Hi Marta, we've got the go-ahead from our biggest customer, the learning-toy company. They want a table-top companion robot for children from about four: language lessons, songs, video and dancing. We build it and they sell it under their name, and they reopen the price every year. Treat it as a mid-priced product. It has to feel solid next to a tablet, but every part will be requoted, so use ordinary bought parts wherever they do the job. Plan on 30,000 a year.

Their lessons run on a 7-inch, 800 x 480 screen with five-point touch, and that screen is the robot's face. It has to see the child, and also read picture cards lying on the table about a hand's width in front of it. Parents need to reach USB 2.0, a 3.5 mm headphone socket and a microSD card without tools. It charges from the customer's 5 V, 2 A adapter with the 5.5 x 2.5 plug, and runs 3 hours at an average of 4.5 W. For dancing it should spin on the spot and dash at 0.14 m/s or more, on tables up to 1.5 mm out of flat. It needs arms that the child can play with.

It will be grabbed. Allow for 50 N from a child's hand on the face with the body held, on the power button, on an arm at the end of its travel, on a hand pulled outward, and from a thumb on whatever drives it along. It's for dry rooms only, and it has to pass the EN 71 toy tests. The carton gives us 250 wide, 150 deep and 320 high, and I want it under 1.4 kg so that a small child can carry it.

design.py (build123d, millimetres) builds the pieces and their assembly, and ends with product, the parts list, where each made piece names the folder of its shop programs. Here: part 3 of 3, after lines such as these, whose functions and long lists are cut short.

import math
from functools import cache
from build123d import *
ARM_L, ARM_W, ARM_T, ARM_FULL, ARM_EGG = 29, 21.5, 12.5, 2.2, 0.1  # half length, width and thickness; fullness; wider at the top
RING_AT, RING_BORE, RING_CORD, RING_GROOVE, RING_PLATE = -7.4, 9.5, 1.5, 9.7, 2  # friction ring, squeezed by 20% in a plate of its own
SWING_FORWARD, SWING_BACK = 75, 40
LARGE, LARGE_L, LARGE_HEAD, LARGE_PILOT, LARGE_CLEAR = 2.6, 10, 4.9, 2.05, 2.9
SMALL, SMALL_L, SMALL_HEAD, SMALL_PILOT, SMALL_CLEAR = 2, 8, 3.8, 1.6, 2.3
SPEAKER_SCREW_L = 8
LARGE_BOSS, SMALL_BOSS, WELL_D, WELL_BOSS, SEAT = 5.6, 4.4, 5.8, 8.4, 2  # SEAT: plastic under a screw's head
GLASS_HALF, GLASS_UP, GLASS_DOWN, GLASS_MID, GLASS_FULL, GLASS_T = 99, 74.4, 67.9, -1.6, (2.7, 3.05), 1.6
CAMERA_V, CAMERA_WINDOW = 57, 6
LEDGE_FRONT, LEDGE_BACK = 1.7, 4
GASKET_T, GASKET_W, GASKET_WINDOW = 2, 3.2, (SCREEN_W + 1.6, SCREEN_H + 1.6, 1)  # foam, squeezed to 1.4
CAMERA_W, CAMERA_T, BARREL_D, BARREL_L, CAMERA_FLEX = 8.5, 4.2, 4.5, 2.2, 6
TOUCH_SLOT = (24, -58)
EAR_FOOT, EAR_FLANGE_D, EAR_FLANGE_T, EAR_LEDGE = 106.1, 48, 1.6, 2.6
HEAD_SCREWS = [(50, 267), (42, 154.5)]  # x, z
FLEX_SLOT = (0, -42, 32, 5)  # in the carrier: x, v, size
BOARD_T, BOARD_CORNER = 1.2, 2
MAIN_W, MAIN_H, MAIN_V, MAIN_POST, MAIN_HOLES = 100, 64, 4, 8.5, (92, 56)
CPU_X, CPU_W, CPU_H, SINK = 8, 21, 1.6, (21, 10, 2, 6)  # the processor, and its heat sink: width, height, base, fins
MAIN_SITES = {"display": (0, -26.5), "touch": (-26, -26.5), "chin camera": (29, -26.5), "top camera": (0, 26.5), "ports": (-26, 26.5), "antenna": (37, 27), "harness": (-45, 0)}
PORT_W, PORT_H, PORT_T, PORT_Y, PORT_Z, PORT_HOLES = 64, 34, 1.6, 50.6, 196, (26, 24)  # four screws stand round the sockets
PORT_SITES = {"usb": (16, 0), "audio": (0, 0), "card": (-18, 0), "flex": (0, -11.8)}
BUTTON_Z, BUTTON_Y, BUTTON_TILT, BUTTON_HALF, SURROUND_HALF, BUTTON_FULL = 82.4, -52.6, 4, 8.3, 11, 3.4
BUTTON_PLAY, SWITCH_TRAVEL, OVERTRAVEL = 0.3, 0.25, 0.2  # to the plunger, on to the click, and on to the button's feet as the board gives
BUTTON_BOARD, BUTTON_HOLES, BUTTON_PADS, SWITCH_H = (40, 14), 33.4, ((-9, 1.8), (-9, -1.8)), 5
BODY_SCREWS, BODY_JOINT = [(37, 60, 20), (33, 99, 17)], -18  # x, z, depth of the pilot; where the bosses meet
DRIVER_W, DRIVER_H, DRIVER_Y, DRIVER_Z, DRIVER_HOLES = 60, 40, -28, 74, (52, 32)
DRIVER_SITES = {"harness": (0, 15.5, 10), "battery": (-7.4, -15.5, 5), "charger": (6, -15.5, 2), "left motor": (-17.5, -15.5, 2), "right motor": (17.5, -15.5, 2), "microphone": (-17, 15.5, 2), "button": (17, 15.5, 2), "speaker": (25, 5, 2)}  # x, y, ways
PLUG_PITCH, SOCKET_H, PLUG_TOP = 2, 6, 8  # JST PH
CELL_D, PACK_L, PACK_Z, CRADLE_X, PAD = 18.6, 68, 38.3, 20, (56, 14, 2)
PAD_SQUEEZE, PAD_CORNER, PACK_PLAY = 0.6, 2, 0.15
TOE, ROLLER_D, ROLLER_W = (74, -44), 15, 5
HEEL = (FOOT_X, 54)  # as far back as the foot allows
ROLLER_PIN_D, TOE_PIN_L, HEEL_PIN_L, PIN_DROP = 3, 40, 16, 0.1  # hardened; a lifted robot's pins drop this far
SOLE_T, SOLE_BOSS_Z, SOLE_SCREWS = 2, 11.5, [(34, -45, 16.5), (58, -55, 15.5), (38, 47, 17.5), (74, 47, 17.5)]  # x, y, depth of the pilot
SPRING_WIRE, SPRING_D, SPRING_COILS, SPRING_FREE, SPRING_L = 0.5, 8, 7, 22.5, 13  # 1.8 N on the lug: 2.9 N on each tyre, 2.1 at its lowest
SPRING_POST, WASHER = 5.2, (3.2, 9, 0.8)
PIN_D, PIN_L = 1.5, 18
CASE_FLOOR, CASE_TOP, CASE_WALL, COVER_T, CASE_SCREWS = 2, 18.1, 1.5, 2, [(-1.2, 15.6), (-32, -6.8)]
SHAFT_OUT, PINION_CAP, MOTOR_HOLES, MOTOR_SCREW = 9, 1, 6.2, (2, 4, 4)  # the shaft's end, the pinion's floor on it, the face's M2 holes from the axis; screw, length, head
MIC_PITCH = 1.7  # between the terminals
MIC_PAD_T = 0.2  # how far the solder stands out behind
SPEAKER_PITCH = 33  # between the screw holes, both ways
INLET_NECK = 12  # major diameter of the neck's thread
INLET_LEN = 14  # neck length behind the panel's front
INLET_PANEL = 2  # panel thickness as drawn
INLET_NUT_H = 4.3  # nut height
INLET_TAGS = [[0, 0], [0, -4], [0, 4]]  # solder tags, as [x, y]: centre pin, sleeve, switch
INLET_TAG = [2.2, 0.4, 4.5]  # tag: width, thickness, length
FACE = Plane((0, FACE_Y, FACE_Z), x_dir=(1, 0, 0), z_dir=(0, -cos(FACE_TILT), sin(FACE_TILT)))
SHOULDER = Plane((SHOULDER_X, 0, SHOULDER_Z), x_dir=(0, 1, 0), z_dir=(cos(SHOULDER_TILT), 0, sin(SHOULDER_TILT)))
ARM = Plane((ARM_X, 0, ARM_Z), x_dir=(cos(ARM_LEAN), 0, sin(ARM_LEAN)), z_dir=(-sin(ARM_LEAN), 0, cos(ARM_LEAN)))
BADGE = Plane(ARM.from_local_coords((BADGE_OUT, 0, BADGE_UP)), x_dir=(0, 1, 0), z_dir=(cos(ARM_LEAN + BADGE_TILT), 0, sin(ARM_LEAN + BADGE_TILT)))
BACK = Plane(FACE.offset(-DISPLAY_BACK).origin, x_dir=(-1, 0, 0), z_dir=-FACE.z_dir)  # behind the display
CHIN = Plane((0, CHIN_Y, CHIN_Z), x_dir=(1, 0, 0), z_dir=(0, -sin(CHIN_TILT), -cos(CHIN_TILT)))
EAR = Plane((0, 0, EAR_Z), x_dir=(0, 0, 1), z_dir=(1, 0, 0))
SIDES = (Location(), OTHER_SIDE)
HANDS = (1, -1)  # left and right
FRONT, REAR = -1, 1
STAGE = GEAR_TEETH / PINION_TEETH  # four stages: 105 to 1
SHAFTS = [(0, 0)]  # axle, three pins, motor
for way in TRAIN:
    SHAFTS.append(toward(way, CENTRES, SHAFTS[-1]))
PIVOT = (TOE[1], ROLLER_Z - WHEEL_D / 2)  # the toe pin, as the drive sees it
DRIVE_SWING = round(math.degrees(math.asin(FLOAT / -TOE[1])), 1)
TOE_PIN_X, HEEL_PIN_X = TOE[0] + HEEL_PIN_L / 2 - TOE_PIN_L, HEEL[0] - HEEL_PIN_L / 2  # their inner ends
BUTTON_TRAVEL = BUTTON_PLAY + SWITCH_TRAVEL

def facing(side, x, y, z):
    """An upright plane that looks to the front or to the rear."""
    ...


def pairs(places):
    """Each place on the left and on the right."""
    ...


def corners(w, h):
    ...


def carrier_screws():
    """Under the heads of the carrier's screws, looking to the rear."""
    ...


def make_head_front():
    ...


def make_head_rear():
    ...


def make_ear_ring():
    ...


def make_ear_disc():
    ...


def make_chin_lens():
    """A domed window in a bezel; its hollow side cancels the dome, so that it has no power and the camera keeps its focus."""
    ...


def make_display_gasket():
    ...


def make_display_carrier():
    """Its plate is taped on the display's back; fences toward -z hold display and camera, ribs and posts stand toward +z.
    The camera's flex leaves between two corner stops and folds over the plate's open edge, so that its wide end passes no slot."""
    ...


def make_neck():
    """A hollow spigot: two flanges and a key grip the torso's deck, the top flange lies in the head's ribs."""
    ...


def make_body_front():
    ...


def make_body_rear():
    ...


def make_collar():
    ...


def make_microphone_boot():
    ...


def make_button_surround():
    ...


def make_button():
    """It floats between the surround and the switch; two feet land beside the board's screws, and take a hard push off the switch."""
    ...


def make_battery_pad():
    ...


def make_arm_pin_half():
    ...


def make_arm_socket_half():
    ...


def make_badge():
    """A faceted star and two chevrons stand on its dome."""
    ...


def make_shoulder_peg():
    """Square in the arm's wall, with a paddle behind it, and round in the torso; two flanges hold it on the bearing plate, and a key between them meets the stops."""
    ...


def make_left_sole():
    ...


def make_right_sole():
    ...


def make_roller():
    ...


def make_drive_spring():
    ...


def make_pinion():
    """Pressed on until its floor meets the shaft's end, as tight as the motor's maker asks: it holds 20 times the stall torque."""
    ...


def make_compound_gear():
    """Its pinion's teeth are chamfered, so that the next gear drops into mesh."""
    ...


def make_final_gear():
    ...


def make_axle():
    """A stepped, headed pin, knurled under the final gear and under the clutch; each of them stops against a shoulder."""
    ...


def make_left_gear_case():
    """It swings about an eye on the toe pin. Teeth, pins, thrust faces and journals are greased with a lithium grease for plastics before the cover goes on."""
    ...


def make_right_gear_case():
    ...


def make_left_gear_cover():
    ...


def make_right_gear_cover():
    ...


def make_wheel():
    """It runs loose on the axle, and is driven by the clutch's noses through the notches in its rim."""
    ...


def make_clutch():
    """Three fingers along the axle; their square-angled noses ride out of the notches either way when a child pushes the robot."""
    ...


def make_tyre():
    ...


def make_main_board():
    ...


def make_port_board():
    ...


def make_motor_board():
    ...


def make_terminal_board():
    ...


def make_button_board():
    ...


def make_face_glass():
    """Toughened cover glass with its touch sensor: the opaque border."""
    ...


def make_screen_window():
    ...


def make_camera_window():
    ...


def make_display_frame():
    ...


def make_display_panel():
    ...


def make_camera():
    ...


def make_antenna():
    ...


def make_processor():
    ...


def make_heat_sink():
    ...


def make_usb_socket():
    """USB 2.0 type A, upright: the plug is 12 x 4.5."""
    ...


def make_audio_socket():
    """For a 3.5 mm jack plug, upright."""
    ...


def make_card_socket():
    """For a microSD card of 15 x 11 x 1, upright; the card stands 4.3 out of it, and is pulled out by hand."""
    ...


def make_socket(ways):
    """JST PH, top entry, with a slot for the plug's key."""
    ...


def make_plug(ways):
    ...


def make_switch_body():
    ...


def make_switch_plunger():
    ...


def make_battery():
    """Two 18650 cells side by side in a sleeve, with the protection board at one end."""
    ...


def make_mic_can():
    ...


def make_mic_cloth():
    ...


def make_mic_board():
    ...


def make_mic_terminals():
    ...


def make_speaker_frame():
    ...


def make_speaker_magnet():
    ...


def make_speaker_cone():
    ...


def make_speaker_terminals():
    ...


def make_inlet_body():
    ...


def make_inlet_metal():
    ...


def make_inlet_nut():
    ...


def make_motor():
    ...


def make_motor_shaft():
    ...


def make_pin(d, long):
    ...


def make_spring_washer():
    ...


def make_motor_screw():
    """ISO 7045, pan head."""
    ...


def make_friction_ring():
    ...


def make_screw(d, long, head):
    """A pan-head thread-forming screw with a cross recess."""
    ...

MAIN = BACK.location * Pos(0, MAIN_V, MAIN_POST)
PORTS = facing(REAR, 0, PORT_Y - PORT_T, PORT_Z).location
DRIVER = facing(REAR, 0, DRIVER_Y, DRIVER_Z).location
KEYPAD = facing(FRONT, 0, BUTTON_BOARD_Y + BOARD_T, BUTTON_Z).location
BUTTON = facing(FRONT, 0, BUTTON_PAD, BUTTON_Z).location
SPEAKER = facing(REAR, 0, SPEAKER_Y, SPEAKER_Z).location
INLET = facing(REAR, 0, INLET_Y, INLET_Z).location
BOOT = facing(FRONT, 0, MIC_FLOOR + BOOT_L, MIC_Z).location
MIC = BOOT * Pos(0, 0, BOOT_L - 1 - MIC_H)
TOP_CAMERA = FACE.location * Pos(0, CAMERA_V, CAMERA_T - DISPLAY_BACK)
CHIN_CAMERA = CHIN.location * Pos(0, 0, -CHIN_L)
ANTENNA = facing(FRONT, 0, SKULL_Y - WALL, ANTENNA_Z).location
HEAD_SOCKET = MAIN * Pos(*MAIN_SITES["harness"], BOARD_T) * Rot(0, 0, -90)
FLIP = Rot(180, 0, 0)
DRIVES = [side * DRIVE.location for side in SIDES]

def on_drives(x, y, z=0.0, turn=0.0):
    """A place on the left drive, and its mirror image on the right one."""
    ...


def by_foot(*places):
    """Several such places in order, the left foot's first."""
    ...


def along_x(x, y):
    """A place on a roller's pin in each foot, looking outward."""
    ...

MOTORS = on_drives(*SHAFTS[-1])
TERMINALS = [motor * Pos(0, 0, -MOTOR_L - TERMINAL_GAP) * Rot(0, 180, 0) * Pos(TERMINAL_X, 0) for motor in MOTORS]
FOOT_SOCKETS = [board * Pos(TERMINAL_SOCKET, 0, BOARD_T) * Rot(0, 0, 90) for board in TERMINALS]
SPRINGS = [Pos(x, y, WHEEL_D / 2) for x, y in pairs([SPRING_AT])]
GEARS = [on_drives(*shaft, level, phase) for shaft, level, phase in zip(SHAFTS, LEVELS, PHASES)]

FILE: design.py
def at(place, x=0.0, y=0.0, z=0.0):
    return [round(v, 2) for v in (place * Pos(x, y, z)).position]


def axis_of(place, sign=1):
    return [round(sign * v, 4) for v in Plane(place).z_dir]


def sockets(ways):
    """The places of the motor board's sockets of one size."""
    return [DRIVER * Pos(x, y, BOARD_T) for x, y, n in DRIVER_SITES.values() if n == ways]


def copies(name, *numbers):
    return [f"{name}-{k}" for k in numbers]


def lead(d, colour, *points, onto=None):
    """A wire or flex along its way; each point takes its direction from its neighbours. onto: the body that carries its last two points."""
    points = [Vector(*p) for p in points]
    legs = [(after - before).normalized() for before, after in zip(points, points[1:])]
    ways = [into + out for into, out in zip(legs[:1] + legs, legs + legs[-1:])]
    bodies = ["frame"] * (len(points) - 2) + [onto or "frame"] * 2
    return {"d": d, "finish": f"{colour} plastic", "through": [[body, [round(v, 2) for v in p], [round(v, 3) for v in way.normalized()]] for body, p, way in zip(bodies, points, ways)]}


def plug_way(name, pin, out=4):
    """The end of a wire in one of the motor board's plugs, and the point where it has left the plug."""
    x, y, ways = DRIVER_SITES[name]
    return [at(DRIVER, x + PLUG_PITCH * (pin - (ways + 1) / 2), y, BOARD_T + PLUG_TOP + z) for z in (0, out)]


def flex_way(name, way):
    """The mouth of one of the main board's flex sockets, and the point where the flex has left it."""
    x, y = MAIN_SITES[name]
    return [at(MAIN, x, y + way * reach, BOARD_T + high) for reach, high in ((1, 0.2), (8, 1))]

def harness():
    foot_plug = lambda k, hand: [at(FOOT_SOCKETS[k], -hand * PLUG_PITCH / 2, 0, PLUG_TOP + out) for out in (3, 0)]
    hip = lambda apart: [(30, -9 + apart, 55), (40.5, -9 + apart, 47), (38.5, -4 + apart, 32), (32 + apart, 8, 19), (27 + apart, 20, 12), (20.5 + apart, 8, 12), (18, -8, 16 - apart), (18, -14.5, 20 - apart)]
    back = BACK.location
    leads = [
        lead(3.6, "black", *plug_way("harness", 5.5, 3), (0, -4, 101), (0, -2, 118), (4, -2, 140), (26, -4, 172), at(HEAD_SOCKET, 0, 0, PLUG_TOP + 16), at(HEAD_SOCKET, 0, 0, PLUG_TOP + 4), at(HEAD_SOCKET, 0, 0, PLUG_TOP)),
        lead(0.3, "orange", *flex_way("display", -1), at(back, *FLEX_SLOT[:2], 4), at(back, *FLEX_SLOT[:2], 0)),
        lead(0.3, "orange", *flex_way("touch", -1), at(back, -TOUCH_SLOT[0], -50, 7), at(back, -TOUCH_SLOT[0], TOUCH_SLOT[1], 1), at(FACE.location, *TOUCH_SLOT, -LEDGE_BACK), at(FACE.location, *TOUCH_SLOT, -GLASS_T)),
        lead(0.3, "orange", *flex_way("top camera", 1), at(back, 0, 51, 7.5), *(at(back, 0, CAMERA_V + CAMERA_W / 2 + out, z) for out, z in ((1.5, 4.5), (3.8, 1.2), (2.2, -0.8), (0, -0.8)))),
        lead(0.3, "orange", *flex_way("chin camera", -1), at(back, 20, -50, 8), at(back, 4, -59, 5), at(CHIN_CAMERA, 0, 0, -CAMERA_T - 2), at(CHIN_CAMERA, 0, 0, -CAMERA_T)),
        lead(0.3, "white", *flex_way("ports", 1), at(back, -26, 44, 18), (18, 24, 212), (4, 40, 179), at(PORTS, 0, -PORT_H / 2 - 3, 0), at(PORTS, 0, -PORT_H / 2 - 1, PORT_T + 1), at(PORTS, *PORT_SITES["flex"], PORT_T + 0.2)),
        lead(1.1, "grey", at(MAIN, *MAIN_SITES["antenna"], BOARD_T), at(MAIN, *MAIN_SITES["antenna"], BOARD_T + 6), (-28, 25, 226), at(ANTENNA, -15, 0, 8), at(ANTENNA, -15, 0, 0.3)),
    ]
    for pin, (d, colour) in enumerate(((1.4, "red"), (1.4, "black"), (0.9, "yellow"), (1.4, "black"), (1.4, "red")), 1):
        x = plug_way("battery", pin)[0][0]
        leads.append(lead(d, colour, *plug_way("battery", pin), (x, -9, 54), (x, -9, PACK_Z + CELL_D / 2)))
    for pin, colour, hand in ((1, "red", 1), (2, "black", -1)):
        apart = 0.8 * hand
        leads += [
            lead(1.2, colour, *plug_way("charger", pin), (-5 + apart, 4, 56 - apart), (0, 18, 50 + apart), (0, 23.5, 46.2 + 2 * apart), at(INLET, *INLET_TAGS[pin - 1], -INLET_LEN - INLET_TAG[2])),
            lead(1, colour, *plug_way("speaker", pin), (-21 + apart, 2, 70), (-9 + 2 * apart, 17, 59.5 + apart), at(SPEAKER, -3 * hand, -17, -14), at(SPEAKER, -3 * hand, -17, -9.5)),
            # the capsule's plus (red) takes the bias from pin 2; its can (black) returns to pin 1
            lead(0.8, colour, *plug_way("microphone", 3 - pin), (24 - apart, -5, 98), (27.6 - apart, -2, 103.5), (29 - apart, -2, 108.5), (27 - apart, -5, 115), (20 - apart, -18, 116), (4 - apart, -27, 117), at(MIC, -hand * MIC_PITCH / 2, 0, -3), at(MIC, -hand * MIC_PITCH / 2, 0, -MIC_PAD_T)),
            lead(0.8, colour, *plug_way("button", pin, 3), (-16 + apart, -16, 96), (-14 + apart, -27, 98), (-11 + apart, -34, 91), at(KEYPAD, *BUTTON_PADS[pin - 1], -3), at(KEYPAD, *BUTTON_PADS[pin - 1], 0)),
            *[lead(1.1, colour, *plug_way(f"{name} motor", pin), *((way * x, y, z) for x, y, z in hip(apart)), *foot_plug(k, hand), onto=f"{name} drive") for k, (name, way) in enumerate(zip(("left", "right"), HANDS))],
        ]
    return leads


if __name__ == "__main__":
    large, small, speaker_screw = make_screw(LARGE, LARGE_L, LARGE_HEAD), make_screw(SMALL, SMALL_L, SMALL_HEAD), make_screw(LARGE, SPEAKER_SCREW_L, LARGE_HEAD)
    camera, ear_ring, ear_disc, pad = make_camera(), make_ear_ring(), make_ear_disc(), make_battery_pad()
    pin_half, socket_half, badge, peg, ring = make_arm_pin_half(), make_arm_socket_half(), make_badge(), make_shoulder_peg(), make_friction_ring()
    roller, motor, shaft, motor_screw, spring, washer = make_roller(), make_motor(), make_motor_shaft(), make_motor_screw(), make_drive_spring(), make_spring_washer()
    pinion, compound, final = make_pinion(), make_compound_gear(), make_final_gear()
    gear_pin, toe_pin, heel_pin = make_pin(PIN_D, PIN_L), make_pin(ROLLER_PIN_D, TOE_PIN_L), make_pin(ROLLER_PIN_D, HEEL_PIN_L)
    axle, wheel, clutch, tyre, terminal_board = make_axle(), make_wheel(), make_clutch(), make_tyre(), make_terminal_board()
    socket, plug = ({ways: make(ways) for ways in (2, 5, 10)} for make in (make_socket, make_plug))
    rollers = by_foot(along_x(*TOE), along_x(*HEEL))

    assembly = Compound(children=[
        Location() * make_body_front(),  # Body front-1
        Location() * make_body_rear(),  # Body rear-1
        Location() * make_collar(),  # Collar-1
        Location() * make_neck(),  # Neck-1
        Location() * make_head_front(),  # Head front-1
        Location() * make_head_rear(),  # Head rear-1
        *[side * EAR.location * Pos(0, 0, EAR_FOOT) * ear_ring for side in SIDES],  # Ear ring
        *[side * EAR.location * Pos(0, 0, EAR_FOOT + EAR_LEDGE) * ear_disc for side in SIDES],  # Ear disc
        FACE.location * make_face_glass(),  # Face glass-1
        FACE.location * make_screen_window(),  # Screen window-1
        FACE.location * Pos(0, CAMERA_V) * make_camera_window(),  # Camera window-1
        FACE.location * Pos(0, 0, -LEDGE_BACK - GASKET_T) * make_display_gasket(),  # Display gasket-1
        BACK.location * make_display_frame(),  # Display frame-1
        BACK.location * make_display_panel(),  # Display panel-1
        BACK.location * make_display_carrier(),  # Display carrier-1
        *[place * camera for place in (TOP_CAMERA, CHIN_CAMERA)],  # Camera
        CHIN.location * make_chin_lens(),  # Chin lens-1
        ANTENNA * make_antenna(),  # Antenna-1
        MAIN * make_main_board(),  # Main board-1
        MAIN * Pos(CPU_X, 0, BOARD_T) * make_processor(),  # Processor-1
        MAIN * Pos(CPU_X, 0, BOARD_T + CPU_H) * make_heat_sink(),  # Heat sink-1
        PORTS * make_port_board(),  # Port board-1
        PORTS * Pos(*PORT_SITES["usb"], PORT_T) * make_usb_socket(),  # USB socket-1
        PORTS * Pos(*PORT_SITES["audio"], PORT_T) * make_audio_socket(),  # Audio socket-1
        PORTS * Pos(*PORT_SITES["card"], PORT_T) * make_card_socket(),  # Card socket-1
        BUTTON * make_button_surround(),  # Button surround-1
        BUTTON * make_button(),  # Button-1
        KEYPAD * make_button_board(),  # Button board-1
        KEYPAD * Pos(0, 0, BOARD_T) * make_switch_body(),  # Switch body-1
        KEYPAD * Pos(0, 0, BOARD_T) * make_switch_plunger(),  # Switch plunger-1
        BOOT * make_microphone_boot(),  # Microphone boot-1
        MIC * make_mic_can(),  # Microphone can-1
        MIC * make_mic_cloth(),  # Microphone cloth-1
        MIC * make_mic_board(),  # Microphone board-1
        MIC * make_mic_terminals(),  # Microphone terminals-1
        DRIVER * make_motor_board(),  # Motor board-1
        *[place * socket[2] for place in sockets(2) + FOOT_SOCKETS],  # Two-way socket
        *[place * plug[2] for place in sockets(2) + FOOT_SOCKETS],  # Two-way plug
        sockets(5)[0] * socket[5],  # Battery socket-1
        sockets(5)[0] * plug[5],  # Battery plug-1
        *[place * socket[10] for place in (*sockets(10), HEAD_SOCKET)],  # Harness socket
        *[place * plug[10] for place in (*sockets(10), HEAD_SOCKET)],  # Harness plug
        Pos(0, 0, PACK_Z) * make_battery(),  # Battery-1
        *[facing(side, 0, side * (CELL_D - PAD_SQUEEZE), PACK_Z).location * pad for side in (FRONT, REAR)],  # Battery pad
        SPEAKER * make_speaker_frame(),  # Speaker frame-1
        SPEAKER * make_speaker_magnet(),  # Speaker magnet-1
        SPEAKER * make_speaker_cone(),  # Speaker cone-1
        SPEAKER * make_speaker_terminals(),  # Speaker terminals-1
        INLET * make_inlet_body(),  # Charging socket-1
        INLET * make_inlet_metal(),  # Charging contacts-1
        INLET * make_inlet_nut(),  # Socket nut-1
        *[side * pin_half for side in SIDES],  # Arm pin half
        *[side * socket_half for side in SIDES],  # Arm socket half
        *[side * BADGE.location * badge for side in SIDES],  # Badge
        *[side * SHOULDER.location * peg for side in SIDES],  # Shoulder peg
        *[side * SHOULDER.location * Pos(0, 0, RING_AT) * ring for side in SIDES],  # Friction ring
        Location() * make_left_sole(),  # Left sole-1
        Location() * make_right_sole(),  # Right sole-1
        *[place * roller for place in rollers],  # Roller
        *[place * toe_pin for place in along_x(TOE_PIN_X, TOE[1])],  # Toe pin
        *[place * heel_pin for place in along_x(HEEL_PIN_X, HEEL[1])],  # Heel pin
        *[place * spring for place in SPRINGS],  # Drive spring
        *[place * Pos(0, 0, SPRING_L) * washer for place in SPRINGS],  # Spring washer
        DRIVES[0] * make_left_gear_case(),  # Left gear case-1
        DRIVES[1] * make_right_gear_case(),  # Right gear case-1
        DRIVES[0] * make_left_gear_cover(),  # Left gear cover-1
        DRIVES[1] * make_right_gear_cover(),  # Right gear cover-1
        *[place * motor for place in MOTORS],  # Motor
        *[place * shaft for place in MOTORS],  # Motor shaft
        *[place * terminal_board for place in TERMINALS],  # Terminal board
        *[place * pinion for place in GEARS[-1]],  # Pinion
        *[place * gear_pin for place in by_foot(*(on_drives(*shaft, 1) for shaft in SHAFTS[1:4]))],  # Gear pin
        *[place * compound for place in by_foot(*GEARS[1:4])],  # Compound gear
        *[place * final for place in GEARS[0]],  # Final gear
        *[drive * axle for drive in DRIVES],  # Axle
        *[drive * wheel for drive in DRIVES],  # Wheel
        *[drive * tyre for drive in DRIVES],  # Tyre
        *[drive * clutch for drive in DRIVES],  # Clutch
        *[facing(REAR, x, SEAT, z).location * large for x, z in pairs(HEAD_SCREWS)],  # Head screw
        *[place.location * small for place in carrier_screws()],  # Carrier screw
        *[facing(REAR, x, BODY_JOINT + SEAT, z).location * large for x, z, _ in pairs(BODY_SCREWS)],  # Body screw
        *[DRIVER * Pos(x, y, BOARD_T) * large for x, y in corners(*DRIVER_HOLES)],  # Motor board screw
        *[SPEAKER * Pos(x, y) * FLIP * speaker_screw for x, y in corners(SPEAKER_PITCH, SPEAKER_PITCH)],  # Speaker screw
        *[place * Pos(0, 0, SPRING_L + WASHER[2]) * large for place in SPRINGS],  # Spring screw
        *[Pos(hand * x, y, SOLE_BOSS_Z - SEAT) * FLIP * large for hand in HANDS for x, y, _ in SOLE_SCREWS],  # Sole screw
        *[place * Pos(MOTOR_HOLES, 0, CASE_FLOOR) * motor_screw for place in MOTORS],  # Motor screw
        *[MAIN * Pos(x, y, BOARD_T) * small for x, y in corners(*MAIN_HOLES)],  # Main board screw
        *[PORTS * Pos(x, y) * FLIP * small for x, y in corners(*PORT_HOLES)],  # Port board screw
        *[KEYPAD * Pos(x, 0) * FLIP * small for x in (BUTTON_HOLES / 2, -BUTTON_HOLES / 2)],  # Button board screw
        *[place * small for place in by_foot(*(on_drives(x, y, CASE_TOP + COVER_T) for x, y in CASE_SCREWS))],  # Gear case screw
    ])

    WHITE, BLUE = "#f2f2f2 plastic", "#45a8e6 plastic"
    made = {
        **{name: ("ABS", WHITE) for name in ("Body front", "Body rear", "Head front", "Head rear", "Ear disc", "Button", "Arm pin half", "Arm socket half", "Display carrier", "Wheel")},
        **{f"{hand} gear {name}": ("ABS", WHITE) for hand in ("Left", "Right") for name in ("case", "cover")},
        **{name: ("ABS", BLUE) for name in ("Collar", "Ear ring", "Button surround", "Badge", "Left sole", "Right sole")},
        **{name: ("acetal (POM)", "#ece8dc plastic") for name in ("Shoulder peg", "Pinion", "Compound gear", "Final gear", "Clutch")},
        **{name: ("FR4", "green") for name in ("Port board", "Motor board", "Button board", "Terminal board")},
        **{name: ("foam", "black foam") for name in ("Display gasket", "Battery pad")},
        "Main board": ("FR4", "blue"), "Neck": ("PC-ABS", WHITE), "Chin lens": ("acrylic", "#1c1c20 plastic"), "Roller": ("acetal (POM)", "#b8b8b8 plastic"),
        "Tyre": ("rubber NR", "grey rubber"), "Microphone boot": ("silicone", "black rubber"), "Axle": ("cold-heading steel C10C", "nickel"), "Drive spring": ("stainless steel 304", "steel"),
    }
    GLASS, DISPLAY = "touch cover glass 198 x 142 x 1.6, toughened, five-point capacitive sensor", "7-inch IPS display module 800 x 480, 50-way RGB flex, 3.3 V logic, bias 10.4, 16 and -7 V, LED backlight 9.6 V 160 mA"
    MOTOR, SWITCH, LOUDSPEAKER = "small brushed DC motor 130, 3.7 V, 13000 rpm, two M2 holes in its face", "tactile switch 6 x 6 x 5, surface mount, 3 N", "full-range loudspeaker 40 x 40 x 18, 4 ohm, 3 W"
    BARREL_SOCKET, CAPSULE = "DC barrel socket, panel 5.5 x 2.5, M12, 24 V 5 A", "electret microphone capsule 4 x 1.5, solder pads, -42 dB"
    bought = {  # name: as sold, material, finish, grams
        "Face glass": (GLASS, "glass", "#101012 plastic", 36), "Screen window": (GLASS, "glass", "clear", 61), "Camera window": (GLASS, "glass", "#3c3c42 plastic", 0.1),
        "Display frame": (DISPLAY, "stainless steel", "steel", 60), "Display panel": (DISPLAY, "glass", "#ffffff plastic", 85),
        "Camera": ("camera module 2 MP, 8.5 x 8.5, 2.8 V, on a 24-way flex 6 wide with an end of 12.5", "LCP", "black plastic", 0.6),
        "Antenna": ("flex antenna 2.4 GHz, self-adhesive, with U.FL lead", "polyimide", "black plastic", 0.5),
        "Processor": ("quad-core applications processor i.MX 6Quad, BGA 21 x 21", "epoxy", "black plastic", 1.8),
        "Heat sink": ("finned heat sink 21 x 21 x 10, with heat-conducting adhesive", "aluminium", "aluminium", 5.1),
        "USB socket": ("USB 2.0 type A socket, upright, 5 V 1.5 A", "nickel-plated steel", "nickel", 1.8),
        "Audio socket": ("audio jack socket 3.5 mm, stereo, upright", "PA6", "black plastic", 1.2),
        "Card socket": ("microSD card socket, upright, push-pull", "stainless steel", "steel", 0.5),
        "Switch body": (SWITCH, "PA6", "black plastic", 0.25), "Switch plunger": (SWITCH, "POM", "grey plastic", 0.03),
        "Microphone can": (CAPSULE, "aluminium", "aluminium", 0.03), "Microphone cloth": (CAPSULE, "polyester cloth", "black", 0.0003),
        "Microphone board": (CAPSULE, "glass epoxy board", "green", 0.015), "Microphone terminals": (CAPSULE, "tinned copper", "tin", 0.002),
        **{f"{name} {end}": (f"JST PH {ways}-way {end}, keyed, 2 A a contact", "PA66", "#f0ead8 plastic", 0.05 * ways) for name, ways in (("Two-way", 2), ("Battery", 5), ("Harness", 10)) for end in ("socket", "plug")},
        "Battery": ("lithium-ion battery pack, two 18650 cells in parallel, 3.7 V 4000 mAh, with protection board and thermistor", "steel, lithium-ion", "#2f6fd0 plastic", 92),
        "Speaker frame": (LOUDSPEAKER, "zinc steel", "zinc steel", 27), "Speaker magnet": (LOUDSPEAKER, "hard ferrite", "black ferrite", 16),
        "Speaker cone": (LOUDSPEAKER, "paper", "black paper", 0.8), "Speaker terminals": (LOUDSPEAKER, "tinned brass on fibre board", "tin", 0.38),
        "Charging socket": (BARREL_SOCKET, "pa6, glass-filled", "black plastic", 2.01), "Charging contacts": (BARREL_SOCKET, "brass, nickel-plated", "nickel", 0.55),
        "Socket nut": (BARREL_SOCKET, "brass, nickel-plated", "nickel", 2.07),
        "Motor": (MOTOR, "steel", "zinc steel", 16.6), "Motor shaft": (MOTOR, "steel", "steel", 0.3),
        **{name: (f"hardened dowel pin {ROLLER_PIN_D} m6 x {long}, steel, ISO 8734", "hardened steel, 60 HRC", "ground steel", grams) for name, long, grams in (("Toe pin", TOE_PIN_L, 2.2), ("Heel pin", HEEL_PIN_L, 0.89))},
        "Spring washer": ("large or penny washer ISO7093 M3, 9 x 0.8, zinc steel", "mild steel", "zinc steel", 0.35),
    }
    pieces = {name: {"folder": name.lower().replace(" ", "_"), "material": material, "finish": finish} for name, (material, finish) in made.items()}
    pieces |= {name: {"bought": sold, "material": material, "finish": finish, "grams": grams} for name, (sold, material, finish, grams) in bought.items()}
    pieces |= {f"{name} screw": {"bought": f"TAPPING {LARGE}x{LARGE_L}"} for name in ("Head", "Body", "Motor board", "Spring", "Sole")}
    pieces |= {f"{name} screw": {"bought": f"TAPPING {SMALL}x{SMALL_L}"} for name in ("Carrier", "Main board", "Port board", "Button board", "Gear case")}
    pieces["Speaker screw"] = {"bought": f"TAPPING {LARGE}x{SPEAKER_SCREW_L}"}
    pieces |= {"Gear pin": {"bought": f"ISO2338 {PIN_D}x{PIN_L}"}, "Friction ring": {"bought": f"ORING {RING_BORE}x{RING_CORD}", "material": "rubber NBR"}}
    pieces["Motor screw"] = {"bought": f"ISO7045 M{MOTOR_SCREW[0]}x{MOTOR_SCREW[1]}"}
    pieces["Motor"]["threads"] = [{"male": False, "d": MOTOR_SCREW[0], "pitch": 0.4, "from": [x, 0, 0], "to": [x, 0, -3]} for x in (MOTOR_HOLES, -MOTOR_HOLES)]
    pieces["Speaker cone"]["flexible"] = True
    pieces["Charging socket"]["threads"] = [{"male": True, "d": INLET_NECK, "pitch": 1, "from": [0, 0, -INLET_LEN], "to": [0, 0, 0]}]
    pieces["Socket nut"]["threads"] = [{"male": False, "d": INLET_NECK, "pitch": 1, "from": [0, 0, -INLET_PANEL - INLET_NUT_H], "to": [0, 0, -INLET_PANEL]}]

    AHEAD, BEHIND, ABOVE, BELOW = [0, -1, 0], [0, 1, 0], [0, 0, 1], [0, 0, -1]

    def put(names, way=None, travel=20):
        return {"put": [names] if isinstance(names, str) else names, **({"from": way, "travel": travel} if way else {})}

    bodies = {"frame": [], "power button": ["Button-1"], "power switch": ["Switch plunger-1"]}
    joints = [
        {"name": "power button", "type": "slide", "on": "frame", "moves": "power button", "at": at(BUTTON), "axis": BEHIND, "range": [0, BUTTON_TRAVEL], "holds_by": "hand"},
        {"name": "power switch", "type": "slide", "on": "frame", "moves": "power switch", "at": at(KEYPAD, 0, 0, BOARD_T + SWITCH_H), "axis": BEHIND, "range": [0, SWITCH_TRAVEL]},
    ]
    stops = [{"joint": "power button", "at": 0, "between": ["Button-1", "Button surround-1"]}, {"joint": "power button", "at": BUTTON_TRAVEL, "between": ["Button-1", "Switch plunger-1"]}]
    couples, drives, springs, groups = [], [], [], []
    # Glue is adhesive tape under glass, display, foam, antenna, heat sink and top camera, UV adhesive at the chin, and solvent cement between ABS mouldings.
    # The charging socket's nut and the motors' screws are locked with varnish; thread-forming screws lock themselves.
    joins = [
        ["Face glass-1", "Head front-1", "glue"], ["Display gasket-1", "Head front-1", "glue"], ["Chin lens-1", "Head front-1", "glue"], ["Camera-2", "Chin lens-1", "glue"], ["Camera-1", "Display carrier-1", "glue"],
        ["Display frame-1", "Display carrier-1", "glue"], ["Antenna-1", "Head rear-1", "glue"], ["Collar-1", "Body front-1", "glue"], ["Button surround-1", "Body front-1", "glue"],
        ["Microphone boot-1", "Collar-1", "press"], ["Microphone can-1", "Microphone boot-1", "press"], ["Battery pad-1", "Battery-1", "glue"], ["Battery pad-2", "Battery-1", "glue"],
        ["Processor-1", "Main board-1", "solder"], ["Heat sink-1", "Processor-1", "glue"], ["Switch body-1", "Button board-1", "solder"], *[[f"{name} socket-1", "Port board-1", "solder"] for name in ("USB", "Audio", "Card")],
    ]
    connectors = [*[("Two-way", k) for k in range(1, len(sockets(2)) + 1)], ("Battery", 1), ("Harness", 1)]
    boards = {**dict.fromkeys(connectors, "Motor board-1"), ("Harness", 2): "Main board-1", **{("Two-way", len(sockets(2)) + n): f"Terminal board-{n}" for n in (1, 2)}}
    for (name, k), board in boards.items():
        joins += [[f"{name} socket-{k}", board, "solder"], [f"{name} plug-{k}", f"{name} socket-{k}", "press"]]

    for n, hand, side, drive in zip((1, 2), ("left", "right"), SIDES, DRIVES):
        one = lambda name: f"{name}-{n}"
        two = lambda name: copies(name, 2 * n - 1, 2 * n)
        out, inward, shoulder = axis_of(drive), axis_of(drive, -1), side * SHOULDER.location

        foot_socket, foot_plug = (f"Two-way {end}-{len(sockets(2)) + n}" for end in ("socket", "plug"))
        sole, case, cover = (f"{hand.title()} {name}-1" for name in ("sole", "gear case", "gear cover"))
        gears, pins = (copies(name, 3 * n - 2, 3 * n - 1, 3 * n) for name in ("Compound gear", "Gear pin"))
        toe_roller, heel_roller = two("Roller")

        # the drive swings on the toe pin, and the floor holds it up against its spring; positive lifts the wheel
        carrier, seat = f"{hand} drive", SPRINGS[n - 1]
        bodies[carrier] = [case, cover, *pins, *two("Gear case screw"), one("Motor"), one("Motor screw"), one("Terminal board"), foot_socket, foot_plug]
        joints.append({"name": f"{hand} suspension", "type": "hinge", "on": "frame", "moves": carrier, "at": at(on_drives(*PIVOT)[n - 1]), "axis": [1, 0, 0], "range": [-DRIVE_SWING, DRIVE_SWING], "holds_by": "load", "lifted": True})
        stops += [{"joint": f"{hand} suspension", "at": angle, "between": [case, other]} for angle, other in ((-DRIVE_SWING, sole), (DRIVE_SWING, "Body front-1"))]
        springs.append({"copy": one("Drive spring"), "from": [carrier, at(seat)], "to": ["frame", at(seat, 0, 0, SPRING_L)]})

        # the wheel, and behind it the three compound gears and the motor's rotor
        train = [f"{hand} {name}" for name in ("wheel", "third gear", "second gear", "first gear", "rotor")]
        members = [[one(name) for name in ("Final gear", "Axle", "Clutch", "Wheel", "Tyre")], *[[gear] for gear in gears], [one("Pinion"), one("Motor shaft")]]
        for k, name in enumerate(train):
            bodies[name] = members[k]
            joints.append({"name": name, "type": "hinge", "on": carrier, "moves": name, "at": at(GEARS[k][n - 1], 0, 0, 1), "axis": [1, 0, 0]})
            if k:
                couples.append({"follows": name, "drive": train[k - 1], "ratio": -STAGE, "between": [members[k][0], members[k - 1][0]]})
        # 0.7 mN m at best efficiency x 105 x 0.66: greased (friction 0.1), each of four stages loses 4% in its teeth and 4% on its pin, which leaves 0.72; the clutch sets the peak; 100 rpm is 0.16 m/s
        drives.append({"joint": train[0], "by": [one("Motor"), one("Motor shaft")], "rated": 0.048, "peak": 0.1, "speed": 600})
        joins += [[one(a), one(b), "press"] for a, b in (("Pinion", "Motor shaft"), ("Final gear", "Axle"), ("Clutch", "Axle"))]
        joins += [[one("Terminal board"), one("Motor"), "solder"], [one("Tyre"), one("Wheel"), "press"]]
        for end, name, place in zip(("toe", "heel"), two("Roller"), rollers[2 * n - 2:]):
            bodies[f"{hand} {end} roller"] = [name]
            joints.append({"name": f"{hand} {end} roller", "type": "hinge", "on": "frame", "moves": f"{hand} {end} roller", "at": at(place), "axis": [1, 0, 0]})

        # the arm is posed by hand, and the friction ring keeps it; positive is backward
        bodies[f"{hand} arm"] = [one(name) for name in ("Shoulder peg", "Friction ring", "Arm pin half", "Arm socket half", "Badge")]
        joints.append({"name": f"{hand} shoulder", "type": "hinge", "on": "frame", "moves": f"{hand} arm", "at": at(shoulder, 0, 0, RING_AT), "axis": axis_of(shoulder, out[0]), "range": [-SWING_FORWARD, SWING_BACK], "holds_by": [one("Friction ring"), "Body front-1"]})
        stops += [{"joint": f"{hand} shoulder", "at": angle, "between": [one("Shoulder peg"), shell]} for angle, shell in ((-SWING_FORWARD, "Body rear-1"), (SWING_BACK, "Body front-1"))]
        joins += [[one("Arm pin half"), one("Arm socket half"), "glue"], [one("Badge"), one("Arm pin half"), "glue"], [one("Ear disc"), one("Ear ring"), "glue"]]

        groups += [
            {"group": f"{hand} axle", "steps": [put(cover), put(one("Axle"), out, 42), put(one("Final gear"), inward, 37)]},
            {"group": f"{hand} wheel", "steps": [put(one("Wheel")), put(one("Tyre"), inward, 12)]},
            {"group": f"{hand} terminals", "steps": [put(one("Terminal board")), put(foot_socket, inward, 10)]},
            {"group": f"{hand} drive", "steps": [
                put(case), put(pins, out), put([one("Motor"), one("Motor shaft")], inward), put(one("Motor screw"), out, 25), put(one("Pinion"), out), *[put(gear, out) for gear in gears[::-1]],
                put(f"@{hand} axle", out, 40), put(two("Gear case screw"), out), put(f"@{hand} wheel", inward, 30), put(one("Clutch"), inward, 25), put(f"@{hand} terminals", inward, 10),
                put(one("Toe pin"), out, 40), put(toe_roller, out, 15)]},
            {"group": f"{hand} heel", "steps": [put(one("Heel pin")), put(heel_roller, out, 15)]},
            {"group": f"{hand} foot", "steps": [
                put(sole), put(f"@{hand} heel", ABOVE), put(f"@{hand} drive", ABOVE, 35), put(one("Drive spring"), ABOVE), put(one("Spring washer"), ABOVE), put(one("Spring screw"), ABOVE), put(foot_plug, inward, 10)]},
            {"group": f"{hand} ear", "steps": [put(one("Ear ring")), put(one("Ear disc"), out, 10)]},
            {"group": f"{hand} peg", "steps": [put(one("Shoulder peg")), {"put": [one("Friction ring")], "in_place": "opened"}]},
            {"group": f"{hand} arm", "steps": [put(one("Arm pin half")), put(f"@{hand} peg", [0, out[0], 0]), put(one("Arm socket half"), [0, out[0], 0]), put(one("Badge"), axis_of(side * BADGE.location), 10)]},
        ]

    rearward = axis_of(BACK.location)

    groups += [
        {"group": "main board", "steps": [put("Main board-1"), put(["Processor-1", "Harness socket-2"], rearward, 10), put("Heat sink-1", rearward, 10)]},
        {"group": "screen", "steps": [
            put("Display carrier-1"), put(["Display frame-1", "Display panel-1"], axis_of(FACE.location), 10), put("Camera-1", axis_of(FACE.location), 10),
            put("@main board", rearward), put(copies("Main board screw", 1, 2, 3, 4), rearward)]},
        {"group": "port board", "steps": [put("Port board-1"), put(["USB socket-1", "Audio socket-1", "Card socket-1"], BEHIND, 10)]},
        {"group": "back of head", "steps": [put("Head rear-1"), put("Antenna-1", AHEAD, 70), put("@port board", AHEAD, 70), put(copies("Port board screw", 1, 2, 3, 4), AHEAD, 60)]},
        {"group": "head", "steps": [
            put("Head front-1"), put(["Face glass-1", "Screen window-1", "Camera window-1"], AHEAD), put("Chin lens-1", axis_of(CHIN.location), 10),
            {"put": ["Camera-2"], "path": [[4 * v for v in axis_of(CHIN.location, -1)], [0, 70, 0]]},
            put("Display gasket-1", BEHIND, 65), put("@screen", BEHIND, 70), put(copies("Carrier screw", 1, 2, 3, 4), BEHIND, 55), put("Harness plug-2", rearward, 40),
            put(["@left ear"], BEHIND, 30), put(["@right ear"], BEHIND, 30), put("Neck-1", BEHIND, 30), put("@back of head", BEHIND, 40), put(copies("Head screw", 1, 2, 3, 4), BEHIND, 70)]},
        {"group": "collar", "steps": [put("Collar-1"), put("Microphone boot-1", BEHIND, 40), put([f"Microphone {name}-1" for name in ("can", "cloth", "board", "terminals")], BEHIND, 40)]},
        {"group": "button board", "steps": [put("Button board-1"), put(["Switch body-1", "Switch plunger-1"], AHEAD, 10)]},
        {"group": "motor board", "steps": [put("Motor board-1"), put([f"{name} socket-{k}" for name, k in connectors], BEHIND, 10)]},
        {"group": "battery", "steps": [put("Battery-1"), put("Battery pad-1", AHEAD, 10), put("Battery pad-2", BEHIND, 10)]},
        {"group": "back", "steps": [
            put("Body rear-1"), put(["Charging socket-1", "Charging contacts-1"], BEHIND, 25), put("Socket nut-1", AHEAD, 65),
            put([f"Speaker {name}-1" for name in ("frame", "magnet", "cone", "terminals")], AHEAD, 65), put(copies("Speaker screw", 1, 2, 3, 4), AHEAD, 65)]},
    ]

    product = {
        "name": "Children's learning robot with a 7-inch face",
        "yearly": 30000,
        "pieces": pieces,
        "bodies": bodies,
        "joins": joins,
        "joints": joints,
        "stops": stops,
        "couples": couples,
        "followers": [{"joint": "power switch", "between": ["Switch plunger-1", "Button-1"], "toward": -1}],
        "drives": drives,
        "springs": springs,
        "rolls": {"along": AHEAD, "wheels": [["left wheel", "Tyre-1"], ["right wheel", "Tyre-2"], ["left toe roller", "Roller-1"], ["left heel roller", "Roller-2"], ["right toe roller", "Roller-3"], ["right heel roller", "Roller-4"]]},
        # Rails
        #   +5V, 2 A: adapter -> charging socket -> two-way plug -> fuse, reverse-polarity switch and switching charger (SGM41511) on the motor board.
        #     The charger shuts its inlet above 6.5 V and bears 22 V; it feeds VSYS first, and charges the pack with the rest, on a timer.
        #   PACK, 3.7 V, 4 A at most: protected pack with thermistor -> five-way plug, two contacts a pole -> fuse -> the charger's switch -> VSYS.
        #   VHEAD, 2 A: VSYS through a switch that the motor board's controller works, and the neck harness; when it is off, nothing in the head is live.
        #   From VHEAD on the main board: 3.3 V 0.7 A, 1.5 V 0.4 A, 1.4 V 0.9 A (2.3 A in bursts), 2.8 and 1.8 V for cameras and sound, 5 V 0.6 A for the ports, 160 mA for the backlight,
        #     and the panel's bias: 10.4 V, +16 V, -6.8 V and 3.7 V.
        # Loads and inputs
        #   Left and right motor, 0.3 A running, 0.8 A when its clutch slips and 1.3 A jammed: a 1.8 A bridge each (DRV8837) on VSYS, with a shunt by which
        #     the controller stops it after a second above 0.6 A; a pair through each hip; a plug, a resettable fuse that holds 0.5 A and a capacitor on the terminal board.
        #     A loop of lead lets the drive swing, and the sole drop to unplug it.
        #   Power button: a pair to the motor board's controller; a long press puts the bridges to sleep and switches VHEAD off.
        #   Speaker: a pair to the motor board, then through the neck harness to the codec's speaker stage.
        #   Microphone: a twisted pair, balanced and off ground, that way too; it is screened in the harness, and lies at the other end of its plugs.
        #   Display, touch sensor, both cameras and the port board: flexes to the main board. Antenna: its coaxial lead.
        #   There are no brakes, encoders, fans or emergency stop.
        "cables": harness(),
        "order": [
            *groups,
            put("Body front-1"), put("Button surround-1", BEHIND, 60), put("Button-1", BEHIND, 60), put("@button board", BEHIND, 55), put(copies("Button board screw", 1, 2), BEHIND, 50),
            put("@motor board", BEHIND, 40), put(copies("Motor board screw", 1, 2, 3, 4), BEHIND, 40), put("@collar", [0, 0.9, 0.44], 50), put("@battery", BEHIND, 30),
            put("@head", BEHIND, 80), put([f"{name} plug-{k}" for name, k in connectors], BEHIND, 30), put("@left arm", BEHIND, 30), put("@right arm", BEHIND, 30),
            put("@back", BEHIND, 70), put(copies("Body screw", 1, 2, 3, 4), BEHIND, 75),
            put("@left foot", BELOW, 35), put("@right foot", BELOW, 35), put(copies("Sole screw", *range(1, 9)), BELOW),
        ],
        "show": [
            {"move": {"power button": BUTTON_TRAVEL}, "seconds": 0.3},
            {"move": {"power button": 0}, "light": True, "seconds": 0.3},
            {"move": {"left shoulder": -SWING_FORWARD, "right shoulder": -SWING_FORWARD}, "seconds": 0.8},
            {"move": {"roll": 180}, "seconds": 1.3},
            {"move": {"roll": 60, "right shoulder": SWING_BACK}, "seconds": 2},  # it backs up slowly
            {"move": {"roll": 180, "left shoulder": SWING_BACK, "right shoulder": -SWING_FORWARD}, "seconds": 1},
            {"move": {"roll": 0, "left shoulder": 0, "right shoulder": 0}, "seconds": 3},
        ],
        "spec": {"size": [220, 140, 295], "grams": 1200, "volts": 3.7, "watts": 4.5, "run_hours": 3,
                 # a child's hand: on the head with the body held, on the button, on an arm at its stop, and pulling a hand outward
                 "loads": [{"on": "Head front-1", "newtons": 50, "way": BEHIND, "at": at(FACE.location, 0, -10)}, {"on": "Button-1", "newtons": 50, "way": BEHIND, "at": [0, BUTTON_Y, BUTTON_Z]},
                           *[{"joint": f"{hand} shoulder", "newtons": 50} for hand in ("left", "right")],
                           {"on": "Arm pin half-1", "newtons": 50, "way": axis_of(SHOULDER.location), "at": at(ARM.location, 0, 0, 1 - ARM_L)}]},
    }
